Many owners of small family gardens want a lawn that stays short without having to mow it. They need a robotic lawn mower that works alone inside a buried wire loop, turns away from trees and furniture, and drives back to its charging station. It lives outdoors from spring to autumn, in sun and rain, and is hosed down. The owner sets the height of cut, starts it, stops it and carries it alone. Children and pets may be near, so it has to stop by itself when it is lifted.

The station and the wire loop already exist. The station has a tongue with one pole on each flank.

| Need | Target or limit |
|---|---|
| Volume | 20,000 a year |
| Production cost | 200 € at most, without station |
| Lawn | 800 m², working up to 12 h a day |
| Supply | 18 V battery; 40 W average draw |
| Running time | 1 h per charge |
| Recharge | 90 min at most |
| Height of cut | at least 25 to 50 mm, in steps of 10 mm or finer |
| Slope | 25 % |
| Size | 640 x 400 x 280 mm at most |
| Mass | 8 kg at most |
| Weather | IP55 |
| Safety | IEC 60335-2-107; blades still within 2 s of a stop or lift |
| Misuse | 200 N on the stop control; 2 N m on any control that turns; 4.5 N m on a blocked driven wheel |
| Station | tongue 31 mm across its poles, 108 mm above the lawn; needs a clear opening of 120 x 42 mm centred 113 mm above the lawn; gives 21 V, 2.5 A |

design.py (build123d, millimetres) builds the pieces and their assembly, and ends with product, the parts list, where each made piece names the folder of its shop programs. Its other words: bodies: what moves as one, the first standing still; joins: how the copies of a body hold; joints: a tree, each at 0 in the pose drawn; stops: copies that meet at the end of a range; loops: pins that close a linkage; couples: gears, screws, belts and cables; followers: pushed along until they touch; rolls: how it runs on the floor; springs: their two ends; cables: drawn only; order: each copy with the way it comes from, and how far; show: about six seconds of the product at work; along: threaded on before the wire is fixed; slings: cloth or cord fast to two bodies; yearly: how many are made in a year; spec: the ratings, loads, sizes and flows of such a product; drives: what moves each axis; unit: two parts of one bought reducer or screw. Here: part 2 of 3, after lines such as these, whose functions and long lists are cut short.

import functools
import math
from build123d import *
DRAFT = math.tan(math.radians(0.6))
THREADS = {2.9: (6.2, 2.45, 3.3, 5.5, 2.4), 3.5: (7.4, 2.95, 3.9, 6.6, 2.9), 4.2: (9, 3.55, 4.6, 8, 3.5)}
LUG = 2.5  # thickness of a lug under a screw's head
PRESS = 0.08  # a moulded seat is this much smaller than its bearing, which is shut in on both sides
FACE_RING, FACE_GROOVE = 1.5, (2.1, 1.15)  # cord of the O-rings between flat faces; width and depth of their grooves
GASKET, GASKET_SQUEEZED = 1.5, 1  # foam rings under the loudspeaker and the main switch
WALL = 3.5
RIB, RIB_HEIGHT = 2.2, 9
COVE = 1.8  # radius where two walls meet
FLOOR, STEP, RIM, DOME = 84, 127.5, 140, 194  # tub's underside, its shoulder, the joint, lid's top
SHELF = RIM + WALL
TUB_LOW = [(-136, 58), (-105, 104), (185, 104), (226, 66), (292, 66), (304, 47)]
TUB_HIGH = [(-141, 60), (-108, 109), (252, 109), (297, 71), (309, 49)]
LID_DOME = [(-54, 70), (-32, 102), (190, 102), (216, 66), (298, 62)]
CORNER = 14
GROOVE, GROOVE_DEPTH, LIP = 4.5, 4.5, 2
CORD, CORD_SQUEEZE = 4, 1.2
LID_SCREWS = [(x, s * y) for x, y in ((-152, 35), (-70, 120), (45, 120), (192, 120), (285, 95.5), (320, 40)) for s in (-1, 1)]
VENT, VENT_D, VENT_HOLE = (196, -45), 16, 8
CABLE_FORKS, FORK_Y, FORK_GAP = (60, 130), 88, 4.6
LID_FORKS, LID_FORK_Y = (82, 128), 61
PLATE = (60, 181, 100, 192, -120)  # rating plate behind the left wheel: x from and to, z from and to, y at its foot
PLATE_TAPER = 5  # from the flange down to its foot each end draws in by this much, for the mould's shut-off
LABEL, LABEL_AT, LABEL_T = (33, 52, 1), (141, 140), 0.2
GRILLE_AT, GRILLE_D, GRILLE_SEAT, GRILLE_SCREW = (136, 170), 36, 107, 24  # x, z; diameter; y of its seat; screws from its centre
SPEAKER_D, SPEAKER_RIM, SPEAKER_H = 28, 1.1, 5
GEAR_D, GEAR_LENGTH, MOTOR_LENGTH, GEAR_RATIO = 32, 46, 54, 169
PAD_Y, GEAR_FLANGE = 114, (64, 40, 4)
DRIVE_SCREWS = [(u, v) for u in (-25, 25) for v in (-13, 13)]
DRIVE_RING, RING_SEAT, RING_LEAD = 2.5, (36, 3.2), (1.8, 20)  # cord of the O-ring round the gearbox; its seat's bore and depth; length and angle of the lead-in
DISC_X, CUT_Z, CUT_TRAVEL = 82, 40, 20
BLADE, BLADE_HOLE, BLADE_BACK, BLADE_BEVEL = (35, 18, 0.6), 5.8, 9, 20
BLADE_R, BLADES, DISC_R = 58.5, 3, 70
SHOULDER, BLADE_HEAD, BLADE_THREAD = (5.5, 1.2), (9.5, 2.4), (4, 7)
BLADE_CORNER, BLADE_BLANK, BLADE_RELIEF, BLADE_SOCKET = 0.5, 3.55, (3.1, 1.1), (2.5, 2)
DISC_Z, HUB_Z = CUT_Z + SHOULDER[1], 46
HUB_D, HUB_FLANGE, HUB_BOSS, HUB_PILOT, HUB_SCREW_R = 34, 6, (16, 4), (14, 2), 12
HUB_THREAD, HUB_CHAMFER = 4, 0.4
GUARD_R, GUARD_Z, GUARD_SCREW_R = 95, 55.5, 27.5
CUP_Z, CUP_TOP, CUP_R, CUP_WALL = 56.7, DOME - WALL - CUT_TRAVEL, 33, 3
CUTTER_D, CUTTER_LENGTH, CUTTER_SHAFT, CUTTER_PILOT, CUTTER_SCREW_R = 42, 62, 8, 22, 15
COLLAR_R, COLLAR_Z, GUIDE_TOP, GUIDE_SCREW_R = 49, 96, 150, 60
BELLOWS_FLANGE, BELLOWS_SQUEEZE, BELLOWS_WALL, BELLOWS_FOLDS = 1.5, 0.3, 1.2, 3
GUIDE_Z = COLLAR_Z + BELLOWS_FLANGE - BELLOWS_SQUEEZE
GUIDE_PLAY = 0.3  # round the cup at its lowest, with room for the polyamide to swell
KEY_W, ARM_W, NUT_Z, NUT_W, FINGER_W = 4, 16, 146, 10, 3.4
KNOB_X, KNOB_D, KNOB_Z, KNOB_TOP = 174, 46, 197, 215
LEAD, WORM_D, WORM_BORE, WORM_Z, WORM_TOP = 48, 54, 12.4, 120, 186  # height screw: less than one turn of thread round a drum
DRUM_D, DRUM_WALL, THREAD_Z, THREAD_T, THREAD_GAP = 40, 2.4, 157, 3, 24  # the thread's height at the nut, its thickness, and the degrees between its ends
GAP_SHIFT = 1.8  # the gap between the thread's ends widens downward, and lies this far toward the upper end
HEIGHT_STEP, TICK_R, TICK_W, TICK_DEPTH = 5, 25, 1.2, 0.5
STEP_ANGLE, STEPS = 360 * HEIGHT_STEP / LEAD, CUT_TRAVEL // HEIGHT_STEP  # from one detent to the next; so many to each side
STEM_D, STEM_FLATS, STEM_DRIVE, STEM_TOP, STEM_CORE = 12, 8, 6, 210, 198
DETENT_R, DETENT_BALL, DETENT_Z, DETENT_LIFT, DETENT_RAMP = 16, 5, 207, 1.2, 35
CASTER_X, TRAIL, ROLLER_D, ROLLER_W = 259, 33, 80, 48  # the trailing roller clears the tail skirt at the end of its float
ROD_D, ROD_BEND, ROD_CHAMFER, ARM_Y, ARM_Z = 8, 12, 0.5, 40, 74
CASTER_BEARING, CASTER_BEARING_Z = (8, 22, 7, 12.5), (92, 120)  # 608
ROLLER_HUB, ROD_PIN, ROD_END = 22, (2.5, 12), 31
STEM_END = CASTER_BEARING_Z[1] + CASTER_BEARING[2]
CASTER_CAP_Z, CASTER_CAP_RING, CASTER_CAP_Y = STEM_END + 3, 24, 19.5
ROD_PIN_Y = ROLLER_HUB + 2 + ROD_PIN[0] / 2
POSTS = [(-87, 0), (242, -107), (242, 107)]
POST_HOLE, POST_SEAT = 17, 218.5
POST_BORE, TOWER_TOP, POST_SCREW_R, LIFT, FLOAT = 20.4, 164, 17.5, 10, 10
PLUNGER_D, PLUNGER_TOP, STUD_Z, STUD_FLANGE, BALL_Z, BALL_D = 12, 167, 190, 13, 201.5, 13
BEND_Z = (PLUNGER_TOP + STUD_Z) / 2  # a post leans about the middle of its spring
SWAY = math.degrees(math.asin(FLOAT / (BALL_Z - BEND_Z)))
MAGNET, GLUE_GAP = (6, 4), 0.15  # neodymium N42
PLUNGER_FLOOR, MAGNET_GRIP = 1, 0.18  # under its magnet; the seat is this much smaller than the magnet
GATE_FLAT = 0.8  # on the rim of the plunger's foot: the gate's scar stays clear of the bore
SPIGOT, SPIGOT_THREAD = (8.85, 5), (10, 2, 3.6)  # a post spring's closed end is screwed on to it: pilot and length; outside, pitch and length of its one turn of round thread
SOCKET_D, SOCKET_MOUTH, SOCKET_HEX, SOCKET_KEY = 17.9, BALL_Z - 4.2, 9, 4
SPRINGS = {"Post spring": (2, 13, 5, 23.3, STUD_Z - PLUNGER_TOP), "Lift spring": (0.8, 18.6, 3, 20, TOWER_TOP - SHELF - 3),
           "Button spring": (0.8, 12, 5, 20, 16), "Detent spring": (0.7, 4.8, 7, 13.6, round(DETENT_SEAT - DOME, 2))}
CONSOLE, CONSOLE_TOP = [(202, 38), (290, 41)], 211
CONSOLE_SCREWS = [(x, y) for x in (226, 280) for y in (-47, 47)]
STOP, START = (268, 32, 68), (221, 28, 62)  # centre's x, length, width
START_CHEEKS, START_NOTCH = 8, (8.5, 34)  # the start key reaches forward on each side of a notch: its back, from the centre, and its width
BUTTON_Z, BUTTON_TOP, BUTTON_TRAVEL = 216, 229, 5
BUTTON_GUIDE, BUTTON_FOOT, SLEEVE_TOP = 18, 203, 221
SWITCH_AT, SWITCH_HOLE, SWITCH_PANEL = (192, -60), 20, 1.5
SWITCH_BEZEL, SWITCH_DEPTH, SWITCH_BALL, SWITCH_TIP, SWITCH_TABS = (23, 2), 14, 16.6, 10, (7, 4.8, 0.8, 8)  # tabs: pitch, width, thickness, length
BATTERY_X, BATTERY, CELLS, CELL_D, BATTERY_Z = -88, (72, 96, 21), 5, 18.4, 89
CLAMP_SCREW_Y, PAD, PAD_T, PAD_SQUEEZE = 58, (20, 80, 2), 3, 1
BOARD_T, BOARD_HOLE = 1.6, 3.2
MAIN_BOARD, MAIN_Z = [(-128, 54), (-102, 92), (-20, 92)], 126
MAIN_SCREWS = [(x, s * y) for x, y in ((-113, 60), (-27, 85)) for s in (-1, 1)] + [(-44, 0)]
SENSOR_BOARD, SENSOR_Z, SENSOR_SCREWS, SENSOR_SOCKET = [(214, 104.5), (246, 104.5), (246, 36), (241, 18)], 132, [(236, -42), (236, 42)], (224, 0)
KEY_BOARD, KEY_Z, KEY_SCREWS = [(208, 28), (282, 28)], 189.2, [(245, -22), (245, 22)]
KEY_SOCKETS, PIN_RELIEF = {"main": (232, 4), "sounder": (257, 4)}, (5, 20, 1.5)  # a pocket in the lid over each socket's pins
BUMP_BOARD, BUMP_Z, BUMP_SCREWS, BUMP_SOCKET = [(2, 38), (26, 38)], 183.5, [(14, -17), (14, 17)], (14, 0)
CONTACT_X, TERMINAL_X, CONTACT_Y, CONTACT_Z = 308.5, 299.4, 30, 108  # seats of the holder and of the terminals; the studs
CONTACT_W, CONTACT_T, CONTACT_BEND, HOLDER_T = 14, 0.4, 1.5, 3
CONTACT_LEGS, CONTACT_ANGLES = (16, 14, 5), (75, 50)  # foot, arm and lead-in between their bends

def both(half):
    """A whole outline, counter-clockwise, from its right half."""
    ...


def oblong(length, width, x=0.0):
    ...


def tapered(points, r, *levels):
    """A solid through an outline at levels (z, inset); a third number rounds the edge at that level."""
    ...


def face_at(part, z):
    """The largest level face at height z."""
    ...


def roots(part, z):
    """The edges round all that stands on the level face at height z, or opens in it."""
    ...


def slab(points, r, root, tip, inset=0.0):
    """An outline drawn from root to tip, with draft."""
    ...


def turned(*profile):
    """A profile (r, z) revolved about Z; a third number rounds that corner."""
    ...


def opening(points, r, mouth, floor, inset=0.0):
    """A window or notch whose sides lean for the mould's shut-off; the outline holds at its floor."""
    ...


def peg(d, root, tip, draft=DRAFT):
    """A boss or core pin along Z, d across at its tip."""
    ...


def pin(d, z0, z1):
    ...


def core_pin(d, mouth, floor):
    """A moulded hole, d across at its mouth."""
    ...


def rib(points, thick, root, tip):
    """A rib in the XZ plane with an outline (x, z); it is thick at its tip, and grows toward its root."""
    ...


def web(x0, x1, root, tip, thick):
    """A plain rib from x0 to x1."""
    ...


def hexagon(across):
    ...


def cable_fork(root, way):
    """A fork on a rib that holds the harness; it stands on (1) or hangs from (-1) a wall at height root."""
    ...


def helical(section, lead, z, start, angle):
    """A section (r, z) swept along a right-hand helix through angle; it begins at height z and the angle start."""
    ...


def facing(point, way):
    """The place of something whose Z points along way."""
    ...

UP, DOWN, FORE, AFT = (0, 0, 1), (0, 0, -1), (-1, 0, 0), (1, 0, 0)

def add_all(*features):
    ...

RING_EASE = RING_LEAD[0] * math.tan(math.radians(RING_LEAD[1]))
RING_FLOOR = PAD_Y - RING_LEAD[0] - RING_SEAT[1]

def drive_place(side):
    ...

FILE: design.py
def post_feature(x, y, top, size):
    """A screw post that stands on the tub's floor, cored out from below: what to add, and what to cut."""
    d, pilot = THREADS[size][:2]
    deep = min(10, top - FLOOR - 2.5)
    core = [Pos(x, y) * peg(d - 3, FLOOR - 1, top - deep - 2)] if top - deep > FLOOR + 6 else []
    return [Pos(x, y) * peg(d, FLOOR + 1, top)], [Pos(x, y) * core_pin(pilot, top, top - deep), *core]


def polar(x, r, count, start):
    return [(x + r * math.cos(a), r * math.sin(a)) for a in (math.radians(start + 360 * k / count) for k in range(count))]


GUIDE_SCREWS, GUARD_SCREWS, CUTTER_SCREWS = (polar(DISC_X, r, 4, a) for r, a in ((GUIDE_SCREW_R, 45), (GUARD_SCREW_R, 45), (CUTTER_SCREW_R, 0)))
CASTER_CAP_SCREWS = [(CASTER_X, s * CASTER_CAP_Y) for s in (-1, 1)]
CLAMP_SCREWS = [(BATTERY_X, s * CLAMP_SCREW_Y) for s in (-1, 1)]
CLAMP_Z = BATTERY_Z + BATTERY[2] + PAD_T - PAD_SQUEEZE
TUB_LEAN = 1  # the tub's lower walls lean in by this much from shoulder to floor


@functools.cache
def tub_room():
    with BuildPart() as room:
        add(tapered(both(TUB_LOW), CORNER, (FLOOR + WALL, WALL + 3.2, COVE), (FLOOR + WALL + 3, WALL + TUB_LEAN - 0.1, COVE), (STEP + WALL, WALL)))
        add(tapered(both(TUB_HIGH), CORNER, (STEP + WALL, WALL + 0.2), (RIM + 1, WALL)))
        fillet(face_at(room, STEP + WALL).edges(), COVE)
    return room.part


@functools.cache
def plain_tub():
    """The tub without what the side cores form."""
    low, high, (_, bearing, width, _) = both(TUB_LOW), both(TUB_HIGH), CASTER_BEARING
    groove, top, r = RIM - GROOVE_DEPTH, FLOOR + WALL, (bearing - PRESS) / 2
    with BuildPart() as tub:
        add(tapered(low, CORNER, (FLOOR, 5), (FLOOR + 4.5, TUB_LEAN), (STEP, 0)))
        add(tapered(high, CORNER, (STEP, 0.2), (RIM, 0)))
        add(tapered(high, CORNER, (groove - 2.5, 0.2 - GROOVE - LIP), (RIM, -GROOVE - LIP)))
        fillet(face_at(tub, STEP).edges() + roots(tub, groove - 2.5), COVE)
        with Locations(*LID_SCREWS):
            add(peg(THREADS[4.2][0] + 1, RIM, RIM - 17))
        add([tub_room(), tapered(high, CORNER, (groove, 0.1 - GROOVE), (RIM + 1, -GROOVE)) - tapered(high, CORNER, (groove, -0.1), (RIM + 1, 0.05))], mode=Mode.SUBTRACT)
        with Locations(*LID_SCREWS):
            add(core_pin(THREADS[4.2][1], RIM, RIM - 18), mode=Mode.SUBTRACT)
        # Collar of the cutter's opening, pivot of the height screw, tower of the caster
        add([Pos(DISC_X, 0) * peg(2 * COLLAR_R + 6, top - 1, COLLAR_Z),
             Pos(KNOB_X, 0) * turned((0, top - 1), (11, top - 1), (10, WORM_Z), (WORM_BORE / 2 - 0.1, WORM_Z), (WORM_BORE / 2 - 0.2, WORM_Z + 9), (WORM_BORE / 2 - 1, WORM_Z + 10), (0, WORM_Z + 10)),
             Pos(CASTER_X, 0) * peg(bearing + 6, top - 1, CASTER_CAP_Z), Pos(*VENT) * peg(VENT_D + 1, top - 1, top + 5)])
        fillet(roots(tub, top), COVE)
        with Locations((CASTER_X, 0)), PolarLocations(0, 4, 45):
            add(rib([(r + 1, top - 1), (r + 18, top - 1), (r + 2, STEP - 6), (r + 1, STEP - 6)], 1.8, top, STEP))
        lower, upper = CASTER_BEARING_Z[0] + width, CASTER_BEARING_Z[1]
        add([Pos(DISC_X, 0) * peg(2 * COLLAR_R, FLOOR - 1, COLLAR_Z + 1), Pos(*VENT) * turned((0, FLOOR), (VENT_D / 2 - 2, FLOOR), (VENT_D / 2 - 2.2, top + 2), (VENT_HOLE / 2, top + 2), (VENT_HOLE / 2 - 0.05, top + 5), (0, top + 5)),
             Pos(KNOB_X, 0) * turned((0, FLOOR - 1), (8.3, FLOOR - 1), (7.4, WORM_Z - 2.6), (3.5, WORM_Z - 2.6), (3.3, WORM_Z + 7.5), (0, WORM_Z + 7.5)),
             Pos(CASTER_X, 0) * turned((0, FLOOR - 1), (r + 0.6, FLOOR - 1), (r + 0.4, lower - width - 0.7), (r, lower - width), (r, lower), (r - 1.2, lower), (r - 1, upper), (r, upper),
                                       (r, STEM_END), (r + 0.4, STEM_END + 0.7), (r + 0.4, STEM_END + 4), (0, STEM_END + 4))], mode=Mode.SUBTRACT)
        with Locations(*[(0, s * CONTACT_Y) for s in (-1, 1)]):  # pads for the ring terminals
            add(web(TERMINAL_X - (CONTACT_Z - top + 1) * DRAFT, TUB_LOW[-1][0] - 1.6, top - 1, CONTACT_Z + 4, 7))
        # Ribs across and along the floor
        ribs = [Pos(x, 0) * Rot(0, 0, 90) * web(-110, 110, top - 1, top + RIB_HEIGHT, RIB) for x in (-36, 22, 142, 210, 244)]
        ribs += [Pos(0, s * y) * web(x0, x1, top - 1, top + RIB_HEIGHT, RIB) for y, x0, x1 in ((74, 22, 220), (24, 142, 244), (74, -130, -36)) for s in (-1, 1)]
        add([solid & tapered(low, CORNER, (FLOOR + 1, 5.5), (FLOOR + 5, 2.5), (STEP, 2)) for solid in ribs])
        with Locations(*[(x, s * FORK_Y) for x in CABLE_FORKS for s in (-1, 1)]):
            add(cable_fork(top, 1))
        # The battery lies on two ribs, between four stops
        with Locations((BATTERY_X, 0)):
            with GridLocations(0, BATTERY[1] - 30, 1, 2):
                add(web(-BATTERY[0] / 2, BATTERY[0] / 2, top - 1, BATTERY_Z, 2))
            for turn, half in ((0, BATTERY[0] / 2), (90, BATTERY[1] / 2)):
                with PolarLocations(half + 1.4, 2, turn), Locations(Rot(0, 0, 90)):
                    add(web(-20, 20, top - 1, top + 10, 1.8))
        add_all(*[post_feature(x, y, z, 3.5) for places, z in ((GUIDE_SCREWS, GUIDE_Z), (CLAMP_SCREWS, CLAMP_Z)) for x, y in places],
                *[post_feature(x, y, z, 2.9) for places, z in ((MAIN_SCREWS, MAIN_Z), (SENSOR_SCREWS, SENSOR_Z), (CASTER_CAP_SCREWS, CASTER_CAP_Z)) for x, y in places])
    return tub.part


def make_tub():
    wall, tail, seat = TUB_LOW[1][1] - 2, TUB_LOW[-1][0] - 2, RING_SEAT[0] / 2
    with BuildPart() as tub:
        add(plain_tub())
        with Locations(drive_place(-1), drive_place(1)):  # seats of the gear motors, with an O-ring's recess behind a rounded lead-in
            add(peg(GEAR_D + 8, wall - 1.2, PAD_Y))
            with Locations(*DRIVE_SCREWS):
                add(peg(THREADS[4.2][0], wall - 0.5, PAD_Y))
                add(core_pin(THREADS[4.2][1], PAD_Y, wall + 0.5), mode=Mode.SUBTRACT)
            add(peg(GEAR_D + 0.4, PAD_Y, wall - 4.5), mode=Mode.SUBTRACT)
            add(turned((0, RING_FLOOR), (seat, RING_FLOOR), (seat + RING_SEAT[1] * DRAFT, PAD_Y - RING_LEAD[0], 1), (seat + RING_EASE, PAD_Y, 0.3), (seat + 1.5, PAD_Y), (seat + 1.5, PAD_Y + 1), (0, PAD_Y + 1)), mode=Mode.SUBTRACT)
        with Locations(*[facing((0, s * CONTACT_Y, CONTACT_Z), AFT) for s in (-1, 1)]):  # seats of the charging studs
            add(peg(9, tail, CONTACT_X))
            add([peg(3.2, CONTACT_X, TERMINAL_X - 1), pin(5.4, CONTACT_X - 1.9, CONTACT_X)], mode=Mode.SUBTRACT)
    return tub.part


def make_seal_cord():
    with BuildPart() as cord:
        add(tapered(both(TUB_HIGH), CORNER, *[(RIM - GROOVE_DEPTH + h, 0.2 - GROOVE) for h in (0, CORD)]))
        add(tapered(both(TUB_HIGH), CORNER, *[(RIM - GROOVE_DEPTH + h, -0.3) for h in (-1, CORD + 1)]), mode=Mode.SUBTRACT)
    return cord.part


def post_screws(x, y):
    return [(x + (s * POST_SCREW_R if y else 0), y + (0 if y else s * POST_SCREW_R)) for s in (-1, 1)]


def tick(start, step, z):
    length = 5.5 - step / 2
    return slab(oblong(length, TICK_W, start + length / 2), 0.5, z + 1, z - TICK_DEPTH)


DOME_LEAN = 1.2


@functools.cache
def lid_room():
    return tapered(both(LID_DOME), CORNER, (RIM - 3, WALL), (DOME - WALL - 4, WALL + DOME_LEAN, COVE), (DOME - WALL, WALL + DOME_LEAN + 4, COVE))


def rating_plate():
    """The wall that shows behind the left wheel. It is rounded into the lid's flange: below, as far as the tub's rim leaves room."""
    x0, x1, z0, z1, y = PLATE
    rise, root, toe = (z1 - z0) * DRAFT, y + 3.6, y + 6
    with BuildPart() as plate:
        with BuildSketch(Plane.YZ.offset(x0 - 1)) as section:
            Polygon((y, z0), (y + 2.2, z0), (root, RIM), (toe, RIM), (toe, SHELF), (root, SHELF), (y + rise + 2, z1), (y + rise, z1), align=None)
            for z, radius in ((SHELF, COVE), (RIM, 0.8)):
                fillet(section.vertices().sort_by_distance((root, z, 0))[0], radius)
        extrude(amount=x1 - x0 + 2)
        with BuildSketch(Plane.XZ):
            Polygon((x0 + PLATE_TAPER, z0), (x1 - PLATE_TAPER, z0), (x1, RIM), (x1 - rise, z1), (x0 + rise, z1), (x0, RIM), align=None)
        extrude(amount=-y + 1, mode=Mode.INTERSECT)
    return plate.part


@functools.cache
def plain_lid():
    """The lid without what the side core forms."""
    high, tongue, under = both(TUB_HIGH), RIM - GROOVE_DEPTH + CORD - CORD_SQUEEZE, DOME - WALL
    with BuildPart() as lid:
        add(slab(high, CORNER, RIM, SHELF, -GROOVE - LIP - 2))
        add(tapered(both(LID_DOME), CORNER, (RIM, 0), (DOME - 5.5, DOME_LEAN), (DOME, DOME_LEAN + 5.5)))
        add(lid_room(), mode=Mode.SUBTRACT)
        fillet(roots(lid, SHELF), COVE)
        fillet(roots(lid, RIM), COVE + WALL)
        add(slab(high, CORNER, RIM + 1, tongue, 1 - GROOVE) - slab(high, CORNER, tongue - 1, RIM + 2, -1.1))
        with Locations(*LID_SCREWS):
            add(peg(12, RIM, SHELF))
        ribs = [Pos(0, s * v) * web(-60, end, under + 1, under - RIB_HEIGHT, RIB) for v, end in ((46, 205), (76, 220)) for s in (-1, 1)]
        ribs += [Pos(u, 0) * Rot(0, 0, s * 90) * web(start, 110, under + 1, under - RIB_HEIGHT, RIB) for u, start in ((-15, -1), (35, 46), (82, 46), (128, 46), (174, 46)) for s in (-1, 1)]
        add([solid & tapered(both(LID_DOME), CORNER, (RIM, 2), (DOME - 7, DOME_LEAN + 2), (DOME - 1, DOME_LEAN + 8)) for solid in ribs])
        with Locations(*[(x, s * LID_FORK_Y) for x in LID_FORKS for s in (-1, 1)]):
            add(cable_fork(under, -1))
        add(rating_plate())
        for x, y in POSTS:
            add([Pos(x, y) * peg(POST_BORE + 4.6, RIM, TOWER_TOP), *[Pos(u, v) * peg(THREADS[3.5][0] + 2, RIM, SHELF) for u, v in post_screws(x, y)]])
            with Locations(*post_screws(x, y)):
                add(peg(THREADS[2.9][0], SHELF, TOWER_TOP))
                add(core_pin(THREADS[2.9][1], TOWER_TOP, TOWER_TOP - 12), mode=Mode.SUBTRACT)
            with Locations((x, y, 0)), PolarLocations(0, 2, 0 if y else 90):
                add(web(POST_BORE / 2 + 1, POST_SCREW_R - 2, SHELF - 1, TOWER_TOP - 1, 1.6))
            drain = Rot(0, 0, math.copysign(90, y) if y else 180) * web(POST_BORE / 2 - 2, POST_BORE / 2 + 4, TOWER_TOP + 1, SHELF, 2)
            add([Pos(x, y) * peg(POST_BORE, TOWER_TOP, SHELF), Pos(x, y) * drain], mode=Mode.SUBTRACT)
        # The height screw's bearing with its O-ring's recess, and the detent's socket
        add([Pos(KNOB_X, 0) * peg(STEM_D + 6, under + 1, WORM_TOP + 0.3), Pos(KNOB_X, 0) * peg(STEM_D + 8, DOME - 1, DOME + 4),
             Pos(KNOB_X, DETENT_R) * peg(DETENT_BALL + 3.4, DOME - 1, DETENT_Z + 0.8)])
        add([Pos(KNOB_X, 0) * peg(STEM_D + 0.3, WORM_TOP, DOME + 1), Pos(KNOB_X, 0) * pin(STEM_D + 3.3, DOME + 1, DOME + 5),
             Pos(KNOB_X, DETENT_R) * peg(DETENT_BALL + 0.05, DETENT_Z + 0.8, DOME)], mode=Mode.SUBTRACT)
        # The scale of the height of cut: a tick for each 5 mm, the longer the higher; the middle one lies on the console
        add([Pos(KNOB_X, 0) * Rot(0, 0, k * STEP_ANGLE) * tick(TICK_R, k, DOME) for k in range(-STEPS, STEPS + 1) if k], mode=Mode.SUBTRACT)
        with Locations(*CONSOLE_SCREWS):
            add(peg(THREADS[2.9][0], under + 1, DOME - 11))
            add(core_pin(THREADS[2.9][1], DOME, DOME - 9), mode=Mode.SUBTRACT)
        with Locations(*KEY_SCREWS):
            add([peg(THREADS[2.9][0], under + 1, KEY_Z), peg(THREADS[2.9][0], DOME - 1, KEY_Z + 11)])
            add(core_pin(THREADS[2.9][1], KEY_Z, KEY_Z + 9), mode=Mode.SUBTRACT)
        with Locations(*[(x, -y) for x, y in KEY_SOCKETS.values()]):
            add(slab(oblong(*PIN_RELIEF[:2]), 2, under - 0.5, under + PIN_RELIEF[2]), mode=Mode.SUBTRACT)
        with Locations(*BUMP_SCREWS):
            add(peg(THREADS[2.9][0], under + 1, BUMP_Z))
            add(core_pin(THREADS[2.9][1], BUMP_Z, BUMP_Z + 8.5), mode=Mode.SUBTRACT)
        with Locations(SWITCH_AT):
            add([pin(SWITCH_HOLE, under, DOME), peg(SWITCH_HOLE + 5, under - 0.5, DOME - SWITCH_PANEL)], mode=Mode.SUBTRACT)
        with Locations(*LID_SCREWS):
            add(pin(THREADS[4.2][2], RIM, SHELF), mode=Mode.SUBTRACT)
    return lid.part


SPEAKER_SEAT = GRILLE_SEAT + GASKET_SQUEEZED
GRILLE_PLACE = Plane((GRILLE_AT[0], 0, GRILLE_AT[1]), x_dir=(-1, 0, 0), z_dir=(0, 1, 0)).location


def make_lid():
    wall = LID_DOME[1][1] - 2
    with BuildPart() as lid:
        add(plain_lid())
        with Locations(GRILLE_PLACE):  # the loudspeaker's seat and the grille's bosses
            add(peg(SPEAKER_D + 0.4, wall, GRILLE_SEAT))
            add([peg(SPEAKER_D - 3.6, GRILLE_SEAT, wall + 1), peg(10, GRILLE_SEAT, wall - 4)], mode=Mode.SUBTRACT)
            with GridLocations(2 * GRILLE_SCREW, 0, 2, 1):
                add(peg(THREADS[2.9][0], wall, GRILLE_SEAT))
                add(core_pin(THREADS[2.9][1], GRILLE_SEAT, wall - 0.5), mode=Mode.SUBTRACT)
    return lid.part


def make_grille():
    r, face = GRILLE_D / 2, SPEAKER_SEAT + SPEAKER_RIM + 1
    with BuildPart() as grille:
        add(turned((r, GRILLE_SEAT), (r - 0.2, face + 3), (r - 2.4, face + 3), (r - 3.6, face + 1.8), (0, face + 1.8), (0, face), (SPEAKER_D / 2 - 2, face), (SPEAKER_D / 2 - 1.9, face - 1),
                   (SPEAKER_D / 2 + 0.3, face - 1), (SPEAKER_D / 2 + 0.4, GRILLE_SEAT)))
        with PolarLocations(GRILLE_SCREW - 2, 2):
            add(slab(oblong(12, 9), 3.5, GRILLE_SEAT, GRILLE_SEAT + LUG))
        with BuildSketch(Plane.XY.offset(face - 1)):
            with PolarLocations(9.8, 8):
                SlotOverall(5.4, 2.4, rotation=90)
            with PolarLocations(5.2, 8):
                SlotOverall(3.4, 2)
            Circle(1.2)
            with GridLocations(2 * GRILLE_SCREW, 0, 2, 1):
                Circle(THREADS[2.9][2] / 2)
        extrude(amount=4, both=True, mode=Mode.SUBTRACT)
    return grille.part


def make_speaker():
    r = SPEAKER_D / 2
    with BuildPart() as speaker:
        add(turned((r, SPEAKER_RIM), (r - 2, SPEAKER_RIM), (4.9, -0.8), (0, 0.2), (0, SPEAKER_RIM - SPEAKER_H), (6.7, SPEAKER_RIM - SPEAKER_H), (6.7, -2), (r - 2.6, -2), (r - 2.3, 0), (r, 0)))
    return speaker.part


def make_label():
    with BuildPart() as label:
        with BuildSketch():
            RectangleRounded(*LABEL)
        extrude(amount=LABEL_T)
    return label.part


def make_vent():
    with BuildPart() as vent:
        Cylinder(VENT_D / 2, 0.3, align=(Align.CENTER, Align.CENTER, Align.MIN))
    return vent.part


# ---------------------------------------------------------------- cutter and its height setting; built about the disc's axis
REACH = KNOB_X - DISC_X
CUP_FLOOR = CUP_Z + CUP_WALL
CUP_DRAFT = 0.0095


def cup_r(z):
    return CUP_R + (z - CUP_Z) * CUP_DRAFT


def thread(section, start, end):
    """A section (r, z) swept along the height screw's thread between two angles; the nut stands at 180."""
    return helical(section, LEAD, THREAD_Z + LEAD * (start - 180) / 360, start, end - start)


def face_groove(bore, z, way):
    """The groove of an O-ring in a face at z, cut up (1) or down (-1)."""
    r, half, floor = (bore + FACE_RING) / 2, FACE_GROOVE[0] / 2, z + way * FACE_GROOVE[1]
    return turned((r - half, z), (r + half, z), (r + half, floor), (r - half, floor))


CUTTER_RING, GUARD_BOSS = 36, 6.2


def make_motor_cup():
    tip, root, clear = REACH - DRUM_D / 2 - 1, REACH - WORM_D / 2 - 1, THREAD_T / 2
    arm = [(0, ARM_W / 2), (CUP_R + 10, ARM_W / 2), (root - 6, NUT_W / 2), (tip, NUT_W / 2)]
    channel = [(CUP_R + 2, ARM_W / 2), *arm[1:3], (root, NUT_W / 2)]
    with BuildPart() as cup:
        add(turned((0, CUP_Z), (19.6, CUP_Z), (19.7, GUARD_Z), (21.7, GUARD_Z), (21.8, CUP_Z), (CUP_R, CUP_Z), (cup_r(CUP_TOP), CUP_TOP), (0, CUP_TOP)))
        with PolarLocations(0, 2, 90):  # keys against turning
            add(rib([(CUP_R - 1, CUP_TOP), (cup_r(CUP_TOP) + 3, CUP_TOP), (cup_r(CUP_TOP) + 2.2, GUIDE_Z + 6), (CUP_R - 1, GUIDE_Z + 6)], KEY_W - 1.4, CUP_TOP, GUIDE_Z + 6))
        # The arm: a channel out to the nut, whose two fingers lie one on and one under the height screw's thread
        add(slab(both(arm), 1, CUP_TOP, NUT_Z))
        add([slab(both(channel), 1, CUP_TOP + 1, NUT_Z + 2.5, 2.6), turned((0, CUP_FLOOR), (CUP_R - 2.5, CUP_FLOOR, CUP_WALL / 2), (cup_r(CUP_TOP) - 2.5, CUP_TOP), (0, CUP_TOP))], mode=Mode.SUBTRACT)
        for side, face, end in ((1, -clear - 0.3, CUP_TOP + 1), (-1, clear + 0.05, NUT_Z - 1)):
            beyond = Pos(REACH, 0) * thread([(r, face + side * h) for r, h in ((DRUM_D / 2 - 4, 0), (WORM_D / 2 + 5, 0), (WORM_D / 2 + 5, 24), (DRUM_D / 2 - 4, 24))], 150, 210)
            beside = Pos((root + tip + 2) / 2, -side * FINGER_W) * opening(oblong(tip + 2 - root, NUT_W), 0.5, end, THREAD_Z - side * 4, 0.6)
            add(beyond & beside, mode=Mode.SUBTRACT)
        add(Pos(-CUP_R, 0) * opening(oblong(12, 11), 1, CUP_TOP + 1, CUP_TOP - 16), mode=Mode.SUBTRACT)  # way of the motor's lead
        with PolarLocations(GUARD_SCREW_R, 4, 45):
            add([peg(THREADS[3.5][0], CUP_FLOOR - 1, CUP_Z + 13), pin(GUARD_BOSS, GUARD_Z, CUP_Z + 1)])  # the guard is screwed hard on these, through the bellows
            add(core_pin(THREADS[3.5][1], GUARD_Z, CUP_Z + 11), mode=Mode.SUBTRACT)
        add([pin(CUTTER_PILOT + 0.25, CUP_Z - 1, CUP_FLOOR), face_groove(CUTTER_RING, CUP_FLOOR, -1)], mode=Mode.SUBTRACT)
        with PolarLocations(CUTTER_SCREW_R, 4):
            add(pin(3.4, CUP_Z - 1, CUP_FLOOR), mode=Mode.SUBTRACT)
    return cup.part


def make_cup_guide():
    """The cup slides in it on grease."""
    low, high = (cup_r(z + CUT_TRAVEL) + GUIDE_PLAY for z in (GUIDE_Z, GUIDE_TOP))
    with BuildPart() as guide:
        add(turned((0, GUIDE_Z), (COLLAR_R + 5, GUIDE_Z), (COLLAR_R + 4.9, GUIDE_Z + CUP_WALL), (low + 3.6, GUIDE_Z + CUP_WALL, CUP_WALL / 2), (high + 2.5, GUIDE_TOP), (0, GUIDE_TOP)))
        with PolarLocations(GUIDE_SCREW_R - 4, 4, 45):
            add(slab(oblong(19, 11), 5, GUIDE_Z, GUIDE_Z + CUP_WALL))
        with PolarLocations(0, 4, 45):
            add(rib([(low + 1, GUIDE_Z + 1), (COLLAR_R + 3, GUIDE_Z + 1), (high + 2, GUIDE_TOP - 8), (high + 1, GUIDE_TOP - 8)], 1.4, GUIDE_Z, GUIDE_TOP))
        fillet([edge for edge in guide.edges(Select.NEW) if edge.length > 5], 1)
        with PolarLocations(high + 2.6, 2, 90):
            add(slab(oblong(8, KEY_W + 7), 2, GUIDE_Z + 1, GUIDE_TOP))
        add(turned((0, GUIDE_Z), (low, GUIDE_Z), (high, GUIDE_TOP - 1), (high + 0.6, GUIDE_TOP), (0, GUIDE_TOP)), mode=Mode.SUBTRACT)
        with PolarLocations(0, 2, 90):
            add(rib([(CUP_R - 2, GUIDE_TOP), (high + 3.3, GUIDE_TOP), (high + 2.6, GUIDE_Z), (CUP_R - 2, GUIDE_Z)], KEY_W - 0.7, GUIDE_TOP, GUIDE_Z), mode=Mode.SUBTRACT)
        with PolarLocations(CUP_R + 2, 2):  # notches for the arm, which stops on the floor of one, and for the lead
            add(slab(oblong(14, ARM_W + 1.6), 1, GUIDE_TOP + 1, NUT_Z - CUT_TRAVEL), mode=Mode.SUBTRACT)
        with PolarLocations(GUIDE_SCREW_R, 4, 45):
            add(pin(THREADS[3.5][2], GUIDE_Z, GUIDE_Z + CUP_WALL), mode=Mode.SUBTRACT)
    return guide.part


def make_height_screw():
    """A drum on a hollow stem. Its thread is a brim along the drum's lower edge: 300 degrees lift the cutter through its 40 mm."""
    r, crest, half, under, low = DRUM_D / 2, WORM_D / 2, THREAD_T / 2, WORM_TOP - DRUM_WALL, THREAD_Z - LEAD / 2 - THREAD_T
    bore, stem, lean = WORM_BORE / 2, STEM_D / 2, (WORM_TOP - low) * 2 * DRAFT
    with BuildPart() as screw:
        add(turned((r, low), (r - lean, WORM_TOP), (0, WORM_TOP), (0, under), (r - lean - DRUM_WALL, under, DRUM_WALL / 2), (r - DRUM_WALL, low)))
        for ends in ((2, 180), (180, 358)):
            add(thread([(r - 4, 0), (r + 2, 0), (r + 2, -LEAD - 6), (r - 4, -LEAD - 6)], *ends), mode=Mode.SUBTRACT)
        add(thread([(r - DRUM_WALL + 0.5, -half), (crest, -half), (crest - 0.15, half), (r - DRUM_WALL + 0.3, half)], 4, 356))
        gap = (crest + 4) * math.tan(math.radians(THREAD_GAP / 2))
        add(Pos(0, -GAP_SHIFT) * opening(both([(r - 8, gap * (r - 8) / (crest + 4)), (crest + 4, gap)]), 0.5, low - 1, WORM_TOP + 1, GAP_SHIFT + 0.4), mode=Mode.SUBTRACT)
        add(turned((0, under), (r - lean - 0.5, under), (r - lean - 0.5, WORM_TOP), (0, WORM_TOP)))
        add(turned((0, WORM_Z), (bore + 1.9, WORM_Z), (bore + 2.55, WORM_TOP - 1), (stem + 0.1, WORM_TOP - 1), (stem - 0.14, STEM_TOP - 0.6), (stem - 0.7, STEM_TOP), (0, STEM_TOP)))
        fillet(roots(screw, under), DRUM_WALL / 2)
        fillet(screw.edges().sort_by_distance((-r, 0, THREAD_Z + half))[0], 1)  # the thread's root; the nut's fingers end outside it
        add(turned((0, WORM_Z), (bore + 0.4, WORM_Z), (bore, WORM_Z + 0.6), (bore - 0.6, WORM_TOP - 3), (3.1, WORM_TOP - 3), (2.9, STEM_CORE), (0, STEM_CORE)), mode=Mode.SUBTRACT)
        with PolarLocations(STEM_FLATS / 2 + 2, 2):
            add(slab(oblong(4, STEM_D), 0.5, STEM_TOP + 1, STEM_TOP - STEM_DRIVE), mode=Mode.SUBTRACT)
        add(core_pin(THREADS[2.9][1], STEM_TOP, STEM_CORE + 3), mode=Mode.SUBTRACT)
    return screw.part


def make_knob():
    r, under, ring = KNOB_D / 2, KNOB_TOP - 2.4, DETENT_Z + DETENT_BALL / 2 - DETENT_LIFT
    mouth, seat, ramp = DOME + 4.5, STEM_D / 2, math.radians(DETENT_RAMP)
    crest = DETENT_Z + DETENT_BALL / 2 / math.cos(ramp)
    half = (crest - ring + 0.6) / math.tan(ramp)
    with BuildPart() as knob:
        add(turned((r + 1, KNOB_Z), (r - 0.4, KNOB_TOP - 1.5), (r - 2, KNOB_TOP), (0, KNOB_TOP), (0, under), (r - 2.4, under), (r - 1.2, KNOB_Z)))
        add(peg(STEM_D + 4.5, under + 1, mouth))  # the hub also keeps the O-ring in its recess
        add(turned((DETENT_R - 1.3, under + 1), (DETENT_R - 1.2, ring), (DETENT_R + 1.2, ring), (DETENT_R + 1.3, under + 1)))
        with BuildSketch(*[Rot(0, 0, k * STEP_ANGLE) * Plane.XZ.offset(-DETENT_R).location for k in range(-STEPS, STEPS + 1)]):  # nine notches, one for each 5 mm
            Polygon((-half, ring - 0.6), (half, ring - 0.6), (0, crest), align=None)
        extrude(amount=2.5, both=True, mode=Mode.SUBTRACT)
        with BuildSketch(Plane.XY.offset(STEM_TOP)):
            Circle(seat - 0.06)
            Rectangle(STEM_FLATS + 0.16, 2 * STEM_D, mode=Mode.INTERSECT)
        extrude(amount=-STEM_DRIVE, taper=-0.6, mode=Mode.SUBTRACT)
        add([turned((0, mouth), (seat + 0.5, mouth), (seat + 0.12, mouth + 0.6), (seat + 0.06, STEM_TOP - STEM_DRIVE + 0.3), (0, STEM_TOP - STEM_DRIVE + 0.3)),
             pin(THREADS[2.9][2], STEM_TOP - 1, KNOB_TOP), peg(THREADS[2.9][3] + 0.7, KNOB_TOP + 1, STEM_TOP + LUG)], mode=Mode.SUBTRACT)
        add(Pos(r - 10, 0) * slab(oblong(13, 3), 1.4, KNOB_TOP + 1, KNOB_TOP - 0.8), mode=Mode.SUBTRACT)  # the pointer
    return knob.part


def bellows_line(r0, r1):
    """The folds, from the lower flange to the upper."""
    z0, z1 = GUARD_Z + BELLOWS_FLANGE + 1, COLLAR_Z - 1
    return [(r1 if k % 2 else r0, z0 + (z1 - z0) * k / (2 * BELLOWS_FOLDS)) for k in range(2 * BELLOWS_FOLDS + 1)]


BELLOWS_R = (37, 45.5)
BELLOWS_INSIDE = [(BELLOWS_R[0], GUARD_Z + BELLOWS_FLANGE), *bellows_line(*BELLOWS_R), (BELLOWS_R[0], COLLAR_Z + BELLOWS_FLANGE)]

def make_bellows():
    (r0, z0), (r1, z1) = bellows_line(*BELLOWS_R)[:2]
    thick = BELLOWS_WALL * math.hypot(r1 - r0, z1 - z0) / (z1 - z0)
    neck = BELLOWS_R[0] + thick
    with BuildPart() as bellows:
        with BuildSketch(Plane.XZ) as section:
            Polygon(*[(22, GUARD_Z), (22, GUARD_Z + BELLOWS_FLANGE), *BELLOWS_INSIDE, (COLLAR_R + 4, COLLAR_Z + BELLOWS_FLANGE), (COLLAR_R + 4, COLLAR_Z), (neck, COLLAR_Z),
                      *bellows_line(neck, BELLOWS_R[1] + thick)[::-1], (neck, GUARD_Z)][::-1], align=None)
            fillet([v for v in section.vertices() if z0 + 1 < v.Y < COLLAR_Z - 2], 0.8)
        revolve(axis=Axis.Z)
        with PolarLocations(GUARD_SCREW_R, 4, 45):
            add(pin(GUARD_BOSS + 0.4, GUARD_Z - 1, CUP_Z + 1), mode=Mode.SUBTRACT)
    return bellows.part


def make_guard():
    r, t = GUARD_R, 2.5
    with BuildPart() as guard:
        with BuildSketch(Plane.XZ) as section:
            Polygon((19.5, GUARD_Z), (19.5, GUARD_Z - t), (r - 12, GUARD_Z - t), (r - 4, CUT_Z + 5), (r - 3.6, CUT_Z - 1), (r - 1, CUT_Z - 1), (r - 1.5, CUT_Z + 6), (r - 11, GUARD_Z), align=None)
            fillet([v for v in section.vertices() if 0 < GUARD_R - v.X < 13 and v.Y > CUT_Z], 5)
        revolve(axis=Axis.Z)
        with PolarLocations(GUARD_SCREW_R, 4, 45):
            add(pin(THREADS[3.5][2], GUARD_Z - 4, GUARD_Z), mode=Mode.SUBTRACT)
    return guard.part


def make_cutter_stator():
    top = CUP_FLOOR + CUTTER_LENGTH
    with BuildPart() as stator:
        add([pin(CUTTER_D, CUP_FLOOR, top), pin(CUTTER_PILOT, CUP_FLOOR - 2, CUP_FLOOR)])
        add([pin(22.6, CUP_FLOOR + 10, top - 12), pin(CUTTER_SHAFT + 0.06, CUP_FLOOR - 2, top - 3)], mode=Mode.SUBTRACT)
        with PolarLocations(CUTTER_SCREW_R, 4):
            add(pin(3, CUP_FLOOR, CUP_FLOOR + 7), mode=Mode.SUBTRACT)
    return stator.part


HUB_TOP, SET_SCREW_Z = HUB_Z + HUB_FLANGE + HUB_BOSS[1], HUB_Z + HUB_FLANGE / 2


def make_cutter_rotor():
    top = CUP_FLOOR + CUTTER_LENGTH
    with BuildPart() as rotor:
        add([pin(22, CUP_FLOOR + 10.1, top - 12.1), pin(CUTTER_SHAFT, HUB_Z - HUB_PILOT[1], top - 3.5)])
        with Locations((-CUTTER_SHAFT / 2, 0, SET_SCREW_Z)):  # the set screw's flat
            Box(1, CUTTER_SHAFT, 5, mode=Mode.SUBTRACT)
    return rotor.part


def make_disc_hub():
    with BuildPart() as hub:
        add([pin(HUB_D, HUB_Z, HUB_Z + HUB_FLANGE), pin(HUB_BOSS[0], HUB_Z, HUB_TOP), pin(HUB_PILOT[0], HUB_Z - HUB_PILOT[1], HUB_Z)])
        add(pin(CUTTER_SHAFT, HUB_Z - HUB_PILOT[1], HUB_TOP), mode=Mode.SUBTRACT)
        chamfer(hub.edges().group_by(Axis.Z)[0] + hub.edges().group_by(Axis.Z)[-1], HUB_CHAMFER)
        with PolarLocations(HUB_SCREW_R, 3):
            add(pin(HUB_THREAD, HUB_Z, HUB_Z + HUB_FLANGE), mode=Mode.SUBTRACT)
        add(facing((0, 0, SET_SCREW_Z), FORE) * pin(HUB_THREAD, 0, HUB_D), mode=Mode.SUBTRACT)
    return hub.part


INSERT = (5, 7)  # M4 brass insert: hole and length


def make_disc():
    t = 2.5
    with BuildPart() as disc:
        add(turned((HUB_PILOT[0] / 2 + 0.1, HUB_Z), (21, HUB_Z), (30, DISC_Z + t), (DISC_R - 2.2, DISC_Z + t), (DISC_R - 2.1, DISC_Z + 6), (DISC_R - 0.1, DISC_Z + 6), (DISC_R, DISC_Z),
                   (29.5, DISC_Z), (20.5, HUB_Z - t), (HUB_PILOT[0] / 2 + 0.1, HUB_Z - t)))
        with PolarLocations(0, BLADES):
            add(Pos(BLADE_R, 0) * peg(10, DISC_Z + 1, DISC_Z + INSERT[1] + 1))
            add([rib([(24, DISC_Z + 3), (30, DISC_Z + 1), (BLADE_R - 4, DISC_Z + 1), (BLADE_R - 4, DISC_Z + 6), (24, DISC_Z + 3.6)], 1.6, DISC_Z, DISC_Z + 6), web(BLADE_R + 4, DISC_R - 1, DISC_Z + 1, DISC_Z + 5.5, 1.6)])
            add([Pos(BLADE_R, 0) * pin(INSERT[0], DISC_Z, HUB_TOP), Pos(HUB_SCREW_R, 0) * pin(4.4, DISC_Z, HUB_Z)], mode=Mode.SUBTRACT)
    return disc.part


def make_blade():
    length, width, t = BLADE
    run = t / math.tan(math.radians(BLADE_BEVEL))
    with BuildPart() as blade:
        with BuildSketch():
            with Locations((length / 2 - BLADE_BACK, 0)):
                RectangleRounded(length, width, BLADE_CORNER)
            Circle(BLADE_HOLE / 2, mode=Mode.SUBTRACT)
        extrude(amount=t)
        with BuildSketch(Plane.YZ):  # both long edges are ground
            Polygon((-width / 2, 0), (width / 2, 0), (width / 2 - run, t), (run - width / 2, t), align=None)
        extrude(amount=length, both=True, mode=Mode.INTERSECT)
    return blade.part


def make_blade_screw():
    (d, high), (head, tall), (m, long), (neck, relief) = SHOULDER, BLADE_HEAD, BLADE_THREAD, BLADE_RELIEF
    with BuildPart() as screw:
        add(turned((0, -long), (m / 2 - 0.25, -long), (m / 2, 0.25 - long), (m / 2, -relief), (neck / 2, -relief), (neck / 2, 0), (d / 2, 0), (d / 2, high), (head / 2, high), (head / 2, high + 1), (head / 2 - 2, high + tall), (0, high + tall)))
        with BuildSketch(Plane.XY.offset(high + tall)):
            RegularPolygon(BLADE_SOCKET[0] / 2, 6, major_radius=False)
        extrude(amount=-BLADE_SOCKET[1], mode=Mode.SUBTRACT)
    return screw.part


# ---------------------------------------------------------------- caster
ARM_PATH = [(0, 0, STEM_END), (0, 0, ARM_Z), (0, ARM_Y, ARM_Z), (-TRAIL, ARM_Y, ROLLER_D / 2), (-TRAIL, -ROD_END, ROLLER_D / 2)]
STEM_PIN_Z = CASTER_BEARING_Z[0] - ROD_PIN[0] / 2
STEM_SCREW = (4, 10, 12.5)  # thread, its depth and that of the drilled hole


def make_caster_arm():  # cold-drawn rod, with its cross holes where it is least bent
    with BuildPart() as arm:
        with BuildLine() as path:
            FilletPolyline(*ARM_PATH, radius=ROD_BEND)
        with BuildSketch(Plane.XY.offset(STEM_END)):
            Circle(ROD_D / 2)
        sweep(path=path.line)
        chamfer([arm.edges().sort_by(Axis.Z)[-1], arm.edges().sort_by(Axis.Y)[0]], ROD_CHAMFER)
        add([pin(STEM_SCREW[0], STEM_END - STEM_SCREW[1], STEM_END), pin(3.3, STEM_END - STEM_SCREW[2], STEM_END), facing((0, 0, STEM_PIN_Z), (0, 1, 0)) * pin(ROD_PIN[0], -ROD_D, ROD_D),
             *[facing((-TRAIL, s * ROD_PIN_Y, ROLLER_D / 2), AFT) * pin(ROD_PIN[0], -ROD_D, ROD_D) for s in (-1, 1)]], mode=Mode.SUBTRACT)
    return arm.part


def make_roller_half():
    r, w, t, bore = ROLLER_D / 2, ROLLER_W / 2, 3, ROD_D / 2 + 0.15
    with BuildPart() as half:
        with BuildSketch(Plane.XZ) as section:
            Polygon((r, 0), (r - 0.8, w - 1.5), (16, w), (13, ROLLER_HUB), (bore + 0.5, ROLLER_HUB), (bore, ROLLER_HUB - 0.5), (bore + 0.2, 0), (bore + t, 0), (bore + t + 0.2, ROLLER_HUB - t),
                    (14, ROLLER_HUB - t), (17, w - t), (r - 0.8 - t, w - 1.5 - t), (r - t, 0), align=None)
            outer, inner = sorted((v for v in section.vertices() if v.X > 30 and v.Y > 1), key=lambda v: -v.X)
            fillet(outer, 11)
            fillet(section.vertices().sort_by_distance(inner)[0], 11 - t)
        revolve(axis=Axis.Z)
        with PolarLocations(0, 6):
            add(rib([(bore + 1.5, 1), (r - 1.5, 1), (r - 2.2, w - 12), (r - 5, w - 5.5), (r - 12, w - 2.6), (16.5, w - 1.5), (13.5, ROLLER_HUB - 1.5), (bore + 1.5, ROLLER_HUB - 1.5)], 1.4, w, 1))
        with PolarLocations(0, 3, 30):  # toes that centre it in the other half
            add(rib([(r - t - 3, -2.5), (r - t - 0.8, -2.5), (r - t - 0.15, 0), (r - 1.5, 0), (r - 2.2, w - 12), (r - t - 3.4, w - 5)], 1.4, w, -2.5))
    return half.part


def make_caster_cap():
    r, end = CASTER_BEARING[1] / 2 + 4.5, CASTER_CAP_Y + 5
    with BuildPart() as cap:
        add(slab(both([(-r, 9), (-4.5, end), (4.5, end), (r, 9)]), 4, 0, LUG))
        add(turned((0, 1), (9.5, 1), (7.5, LUG + 2), (0, LUG + 2)))
        add([turned((0, 0), (7, 0), (6, 2), (0, 2)), face_groove(CASTER_CAP_RING, 0, 1)], mode=Mode.SUBTRACT)
        with GridLocations(0, 2 * CASTER_CAP_Y, 1, 2):
            add(pin(THREADS[2.9][2], 0, LUG), mode=Mode.SUBTRACT)
    return cap.part


# ---------------------------------------------------------------- shell posts
def spigot_thread(z, start):
    """The ridge that runs in behind a post spring's end turn, and draws it on to the shoulder; at angle 0 its helix is at height z."""
    r, pitch = SPIGOT_THREAD[0] / 2, SPIGOT_THREAD[1]
    return helical([(r - 0.9, -0.65), (r - 0.55, -0.65), (r - 0.3, -0.35), (r, -0.1), (r, 0.1), (r - 0.3, 0.35), (r - 0.55, 0.65), (r - 0.9, 0.65)], pitch, z + pitch * start / 360, start, 340)


def make_plunger():
    """Its magnet is pressed in from above on to a floor, so it can't stay behind."""
    r, seat, foot, tip, pilot = PLUNGER_D / 2, (MAGNET[0] - MAGNET_GRIP) / 2, SHELF + 3, PLUNGER_TOP + SPIGOT[1], SPIGOT[0] / 2
    floor = SHELF + PLUNGER_FLOOR
    with BuildPart() as plunger:
        add(turned((0, PLUNGER_TOP), (pilot, PLUNGER_TOP), (pilot, tip - 0.3), (pilot - 0.3, tip), (0, tip)))
        add(spigot_thread(PLUNGER_TOP + 1, 5))
        add(turned((0, SHELF), (POST_BORE / 2 - 0.6, SHELF), (POST_BORE / 2 - 0.2, SHELF + 0.4), (POST_BORE / 2 - 0.2, foot), (r + 0.1, foot), (r + 0.1, PLUNGER_TOP), (0, PLUNGER_TOP)))
        add(turned((0, SHELF), (1.5, SHELF), (1.5, floor), (seat, floor), (seat, floor + MAGNET[1]), (seat + 0.1, floor + MAGNET[1] + 1), (seat + 0.32, tip), (0, tip)), mode=Mode.SUBTRACT)
        split(bisect_by=Plane.XZ.offset(POST_BORE / 2 - 0.2 - GATE_FLAT), keep=Keep.BOTTOM)
    return plunger.part


def make_post_cap():
    r, lean = PLUNGER_D / 2 + 0.3, math.radians(SWAY)
    ring = round(STUD_FLANGE / 2 * math.cos(lean) + (STUD_Z + 2 - BEND_Z) * math.sin(lean), 1)
    with BuildPart() as cap:
        add(slab(both([(-POST_SCREW_R - 4.5, 3.5), (-7, 14.5), (7, 14.5), (POST_SCREW_R + 4.5, 3.5)]), 4, TOWER_TOP, TOWER_TOP + LUG))
        add(peg(2 * r + 3, TOWER_TOP, SHELF + 3 + LIFT))  # the sleeve guides the plunger and ends its lift
        add(turned((ring - 0.3, TOWER_TOP + 1), (ring + 1.9, TOWER_TOP + 1), (ring + 1.6, STUD_Z - 1), (ring, STUD_Z - 1)))  # the collar ends the shell's float
        add(peg(2 * r - 0.1, SHELF, TOWER_TOP + LUG), mode=Mode.SUBTRACT)
        with GridLocations(2 * POST_SCREW_R, 0, 2, 1):
            add(pin(THREADS[2.9][2], TOWER_TOP, PLUNGER_TOP), mode=Mode.SUBTRACT)
    return cap.part


def make_ball_stud():
    pilot, foot, neck = SPIGOT[0] / 2, STUD_Z - SPIGOT[1], 4
    with BuildPart() as stud:
        add(turned((0, foot), (pilot - 0.3, foot), (pilot, foot + 0.3), (pilot, STUD_Z), (0, STUD_Z)))
        add(spigot_thread(STUD_Z - 3, 15))
        add(turned((0, STUD_Z), (STUD_FLANGE / 2, STUD_Z), (STUD_FLANGE / 2, STUD_Z + 2), (neck, STUD_Z + 3), (neck, BALL_Z), (0, BALL_Z)))
        with Locations((0, 0, BALL_Z)):
            Sphere(BALL_D / 2, rotation=(0, 0, 90))
        add(peg(4, foot, BALL_Z + 3), mode=Mode.SUBTRACT)
    return stud.part


SOCKET_TOP = POST_SEAT - LUG


def make_socket():
    """A slit bowl of hard polyurethane, 64 Shore D. It snaps over the ball by hand; in the top shell's sleeve it can't open, so the shell comes off only by its screws."""
    r, outer, mouth, waist = BALL_D / 2 + 0.05, SOCKET_D / 2, SOCKET_MOUTH, BALL_Z + BALL_D / 2 + 2
    lip = r - 0.6
    with BuildPart() as socket:
        add(turned((0, mouth), (outer, mouth), (outer - 0.08, BALL_Z + 3), (SOCKET_HEX / 2 + 1, waist), (0, waist)))
        add(tapered(hexagon(SOCKET_HEX), 0.8, (waist, -0.06), (SOCKET_TOP - 0.5, 0), (SOCKET_TOP, 0.3)))
        with Locations((0, 0, BALL_Z)):
            Sphere(r, mode=Mode.SUBTRACT)
        add([turned((0, mouth), (r + 0.6, mouth), (lip, mouth + 1.3), (lip, BALL_Z), (0, BALL_Z)), core_pin(THREADS[3.5][1] - 0.15, SOCKET_TOP, BALL_Z)], mode=Mode.SUBTRACT)
        with PolarLocations(0, 2, 45):
            add(opening(oblong(SOCKET_D + 4, 1.2), 0.5, mouth - 1, BALL_Z + 2.5), mode=Mode.SUBTRACT)
    return socket.part


def coil(name):
    wire, outside, _, _, fitted = SPRINGS[name]
    with BuildPart() as spring:
        with BuildSketch():
            Circle(outside / 2)
            Circle(outside / 2 - wire, mode=Mode.SUBTRACT)
        extrude(amount=fitted)
    return spring.part


def make_post_spring():
    """Its closed end turns are the nuts for the spigots of plunger and ball stud."""
    d, _, length = SPIGOT_THREAD
    with BuildPart() as spring:
        add(coil("Post spring"))
        with Locations((0, 0, 0), (0, 0, STUD_Z - PLUNGER_TOP - length)):
            add(pin(d, 0, length), mode=Mode.SUBTRACT)
    return spring.part


def make_lift_spring():
    return coil("Lift spring")


def make_button_spring():
    return coil("Button spring")


def make_detent_spring():
    return coil("Detent spring")


# ---------------------------------------------------------------- controls
BUTTON_GUIDES = [(x, s * BUTTON_GUIDE) for x in (STOP[0], START[0]) for s in (-1, 1)]
BUTTON_PIN = THREADS[2.9][0]


def make_console():
    with BuildPart() as console:
        add(tapered(both(CONSOLE), 10, (DOME, -2), (DOME + 2, 4 * DRAFT - 2), (CONSOLE_TOP - 2, 0), (CONSOLE_TOP, 2)))  # its foot is upright, for the gate
        with Locations(*[(x, y - math.copysign(2, y)) for x, y in CONSOLE_SCREWS]):
            add(slab(oblong(10, 13), 3, DOME, DOME + LUG))
        add(tapered(both(CONSOLE), 10, (DOME, 0.2), (CONSOLE_TOP - 3, 2.1), (CONSOLE_TOP - 2.2, 2.9)), mode=Mode.SUBTRACT)
        with Locations(*BUTTON_GUIDES):
            add([peg(BUTTON_PIN + 3.4, CONSOLE_TOP - 1, end) for end in (BUTTON_FOOT, SLEEVE_TOP)])
            add(peg(BUTTON_PIN + 0.45, SLEEVE_TOP, BUTTON_FOOT), mode=Mode.SUBTRACT)
        with Locations((STOP[0], 0), (START[0], 0)):
            add(pin(MAGNET[0] + 5, DOME, CONSOLE_TOP), mode=Mode.SUBTRACT)
        with Locations(*CONSOLE_SCREWS):
            add(pin(THREADS[2.9][2], DOME, CONSOLE_TOP), mode=Mode.SUBTRACT)
        add(tick(CONSOLE[0][0] + 2.5, 0, CONSOLE_TOP), mode=Mode.SUBTRACT)
    return console.part


MAGNET_Z = DOME + BUTTON_TRAVEL + 0.4


def button(length, width, bevel, cheeks=0):
    """A key on two guide pins; the magnet in its stem is read through the lid: 8 mT at rest, 25 mT when pressed."""
    shape, under = oblong(length + cheeks, width, -cheeks / 2), BUTTON_TOP - 2
    room = tapered(shape, 8, (BUTTON_Z, 2), (BUTTON_TOP - bevel - 0.6, 2.2, 2), (under, bevel * 0.7 + 1.6, 1))
    room -= web(-length, length, BUTTON_TOP, BUTTON_Z + 3, 1.2)  # a rib across the stem
    with BuildPart() as key:
        add(tapered(shape, 6, (BUTTON_Z, 0), (BUTTON_TOP - bevel, 0.3), (BUTTON_TOP - 0.6, bevel * 0.7), (BUTTON_TOP, bevel * 0.7 + 1)))
        if cheeks:
            notch = oblong(length, START_NOTCH[1], -START_NOTCH[0] - length / 2)
            add(slab(notch, 2, BUTTON_TOP + 1, BUTTON_Z - 1), mode=Mode.SUBTRACT)
            room -= slab(notch, 2, BUTTON_TOP + 1, BUTTON_Z - 1, -2)
        add(room, mode=Mode.SUBTRACT)
        with GridLocations(0, 2 * BUTTON_GUIDE, 1, 2):
            add(peg(BUTTON_PIN, under, BUTTON_FOOT))
            add(core_pin(THREADS[2.9][1], BUTTON_FOOT, under - 0.5), mode=Mode.SUBTRACT)
        add(peg(MAGNET[0] + 3, under, MAGNET_Z))
        add([pin(MAGNET[0] + GLUE_GAP, MAGNET_Z, MAGNET_Z + MAGNET[1]), peg(MAGNET[0] - 1.6, MAGNET_Z, under)], mode=Mode.SUBTRACT)
    return key.part


def make_stop_button():
    return button(*STOP[1:], 5)


def make_start_key():
    return button(*START[1:], 7, START_CHEEKS)


def make_switch_body():
    r, back, (pitch, wide, thick, long) = SWITCH_HOLE / 2 - 0.15, -GASKET_SQUEEZED - SWITCH_PANEL, SWITCH_TABS
    with BuildPart() as body:
        add([peg(SWITCH_BEZEL[0] - 1, 0, SWITCH_BEZEL[1], 0.5 / SWITCH_BEZEL[1]), pin(2 * r, -SWITCH_DEPTH, 0)])
        with PolarLocations(0, 2):  # sprung wings
            add(rib([(r - 1, back), (r + 0.8, back), (r - 0.4, 1 - SWITCH_DEPTH), (r - 1, 1 - SWITCH_DEPTH)], 5, back, -SWITCH_DEPTH))
        Sphere(SWITCH_BALL / 2 + 0.05, mode=Mode.SUBTRACT)
        with GridLocations(0, pitch, 1, 2), Locations((0, 0, -SWITCH_DEPTH - long / 2)):
            Box(wide, thick, long)
    return body.part


def make_switch_rocker():
    r = SWITCH_BALL / 2
    with BuildPart() as rocker:
        Sphere(r)
        with Locations(Rot(SWITCH_TIP, 0, 0) * Pos(0, 0, SWITCH_BEZEL[1] + r)):
            Box(3 * r, 3 * r, 2 * r, mode=Mode.SUBTRACT)
    return rocker.part


# ---------------------------------------------------------------- electrics
def make_battery():
    length, width, high = BATTERY
    with BuildPart() as battery:  # five cells between two end caps, one of which holds the protection board
        with GridLocations(0, CELL_D + 0.4, 1, CELLS), Locations((0, 0, high / 2)):
            Cylinder(CELL_D / 2, length - 4, rotation=(0, 90, 0))
        with GridLocations(length - 8, 0, 2, 1), Locations((0, 0, high / 2)):
            Box(8, width, high)
        with Locations((0, 0, high - 1), (0, 0, 1)):
            Box(30, width, 2)
    return battery.part


def make_battery_pad():
    with BuildPart() as pad:
        with BuildSketch():
            RectangleRounded(*PAD)
        extrude(amount=PAD_T)
    return pad.part


def make_battery_clamp():
    shape = oblong(26, 2 * CLAMP_SCREW_Y + 12)
    with BuildPart() as clamp:
        add(slab(shape, 5, 0, LUG + 2.5))
        add(slab(shape, 5, LUG + 3, LUG, 2), mode=Mode.SUBTRACT)
        with GridLocations(0, 2 * CLAMP_SCREW_Y, 1, 2):
            add(pin(THREADS[3.5][2], 0, LUG), mode=Mode.SUBTRACT)
    return clamp.part


def board(half, screws):
    with BuildPart() as bare:
        with BuildSketch():
            Polygon(*both(half), align=None)
            with Locations(*screws):
                Circle(BOARD_HOLE / 2, mode=Mode.SUBTRACT)
        extrude(amount=BOARD_T)
    return bare.part


def make_main_board():
    return board(MAIN_BOARD, MAIN_SCREWS)


def make_sensor_board():
    return board(SENSOR_BOARD, SENSOR_SCREWS)


def make_key_board():
    return board(KEY_BOARD, KEY_SCREWS)


def make_bump_board():
    return board(BUMP_BOARD, BUMP_SCREWS)


def make_contact_holder():
    """Its Z points to the tail, its X across the mower."""
    with BuildPart() as holder:
        add(slab(oblong(84, 27), 4, 0, HOLDER_T))
        with PolarLocations(0, 2):  # cheeks that lead the station's tongue in, and ribs that clock the contacts
            add(Pos(39, 0) * Rot(0, 0, 90) * web(-11, 11, HOLDER_T - 1, 22, 2))
            with GridLocations(0, CONTACT_W + 2.4, 1, 2):
                add(rib([(16, HOLDER_T - 1), (39, HOLDER_T - 1), (39, 20), (16, HOLDER_T + 3)], 1.6, HOLDER_T, 22))
        with GridLocations(2 * CONTACT_Y, 0, 2, 1):
            add(pin(3.3, 0, HOLDER_T), mode=Mode.SUBTRACT)
    return holder.part


CONTACT_HOLE, CONTACT_BORE = 6, 3.3  # from the foot's free end; diameter


def make_contact():
    """The foot lies on z = 0 with its hole at the origin; the arm rises toward +x, and its tip turns back."""
    foot, arm, lead = CONTACT_LEGS
    r = CONTACT_BEND + CONTACT_T / 2
    with BuildPart() as contact:
        with BuildSketch(Plane.XZ):
            with BuildLine():
                line = Line((-CONTACT_HOLE, CONTACT_T / 2), (foot - CONTACT_HOLE, CONTACT_T / 2))
                for angle, leg in zip(CONTACT_ANGLES, (arm, lead)):
                    arc = JernArc(line @ 1, line % 1, r, angle)
                    line = Line(arc @ 1, arc @ 1 + (arc % 1) * leg)
            trace(line_width=CONTACT_T)
        extrude(amount=CONTACT_W / 2, both=True)
        add(pin(CONTACT_BORE, -1, 1), mode=Mode.SUBTRACT)
    return contact.part


def make_ring_terminal():
    with BuildPart() as terminal:
        with BuildSketch():
            Circle(3)
            with Locations((4, 0)):
                Rectangle(6, 3.6)
            Circle(1.6, mode=Mode.SUBTRACT)
        extrude(amount=0.8)
        add(facing((6, 0, 2.2), AFT) * pin(4.2, 0, 9))
    return terminal.part


# ---------------------------------------------------------------- standard parts
@functools.cache
def screw(d, length, head, high, tapping=False):
    """A pan or button head screw with its drive's recess."""
    point = [(0.1 * d, -length), (d / 2, 0.8 * d - length)] if tapping else [(0.38 * d, -length), (d / 2, 0.12 * d - length)]
    with BuildPart() as part:
        add(turned((0, -length), *point, (d / 2, 0), (head / 2, 0), (head / 2, 0.5 * high), (0.32 * head, high), (0, high)))
        with BuildSketch(Plane.XY.offset(high)):
            RegularPolygon(0.35 * d, 6)
        extrude(amount=-0.6 * high, mode=Mode.SUBTRACT)
    return part.part


def tapping(d, length):
    return screw(d, length, *THREADS[d][3:], True)


def sleeve(bore, outside, high):
    with BuildPart() as part:
        with BuildSketch():
            Circle(outside / 2)
            if bore:
                Circle(bore / 2, mode=Mode.SUBTRACT)
        extrude(amount=high)
    return part.part
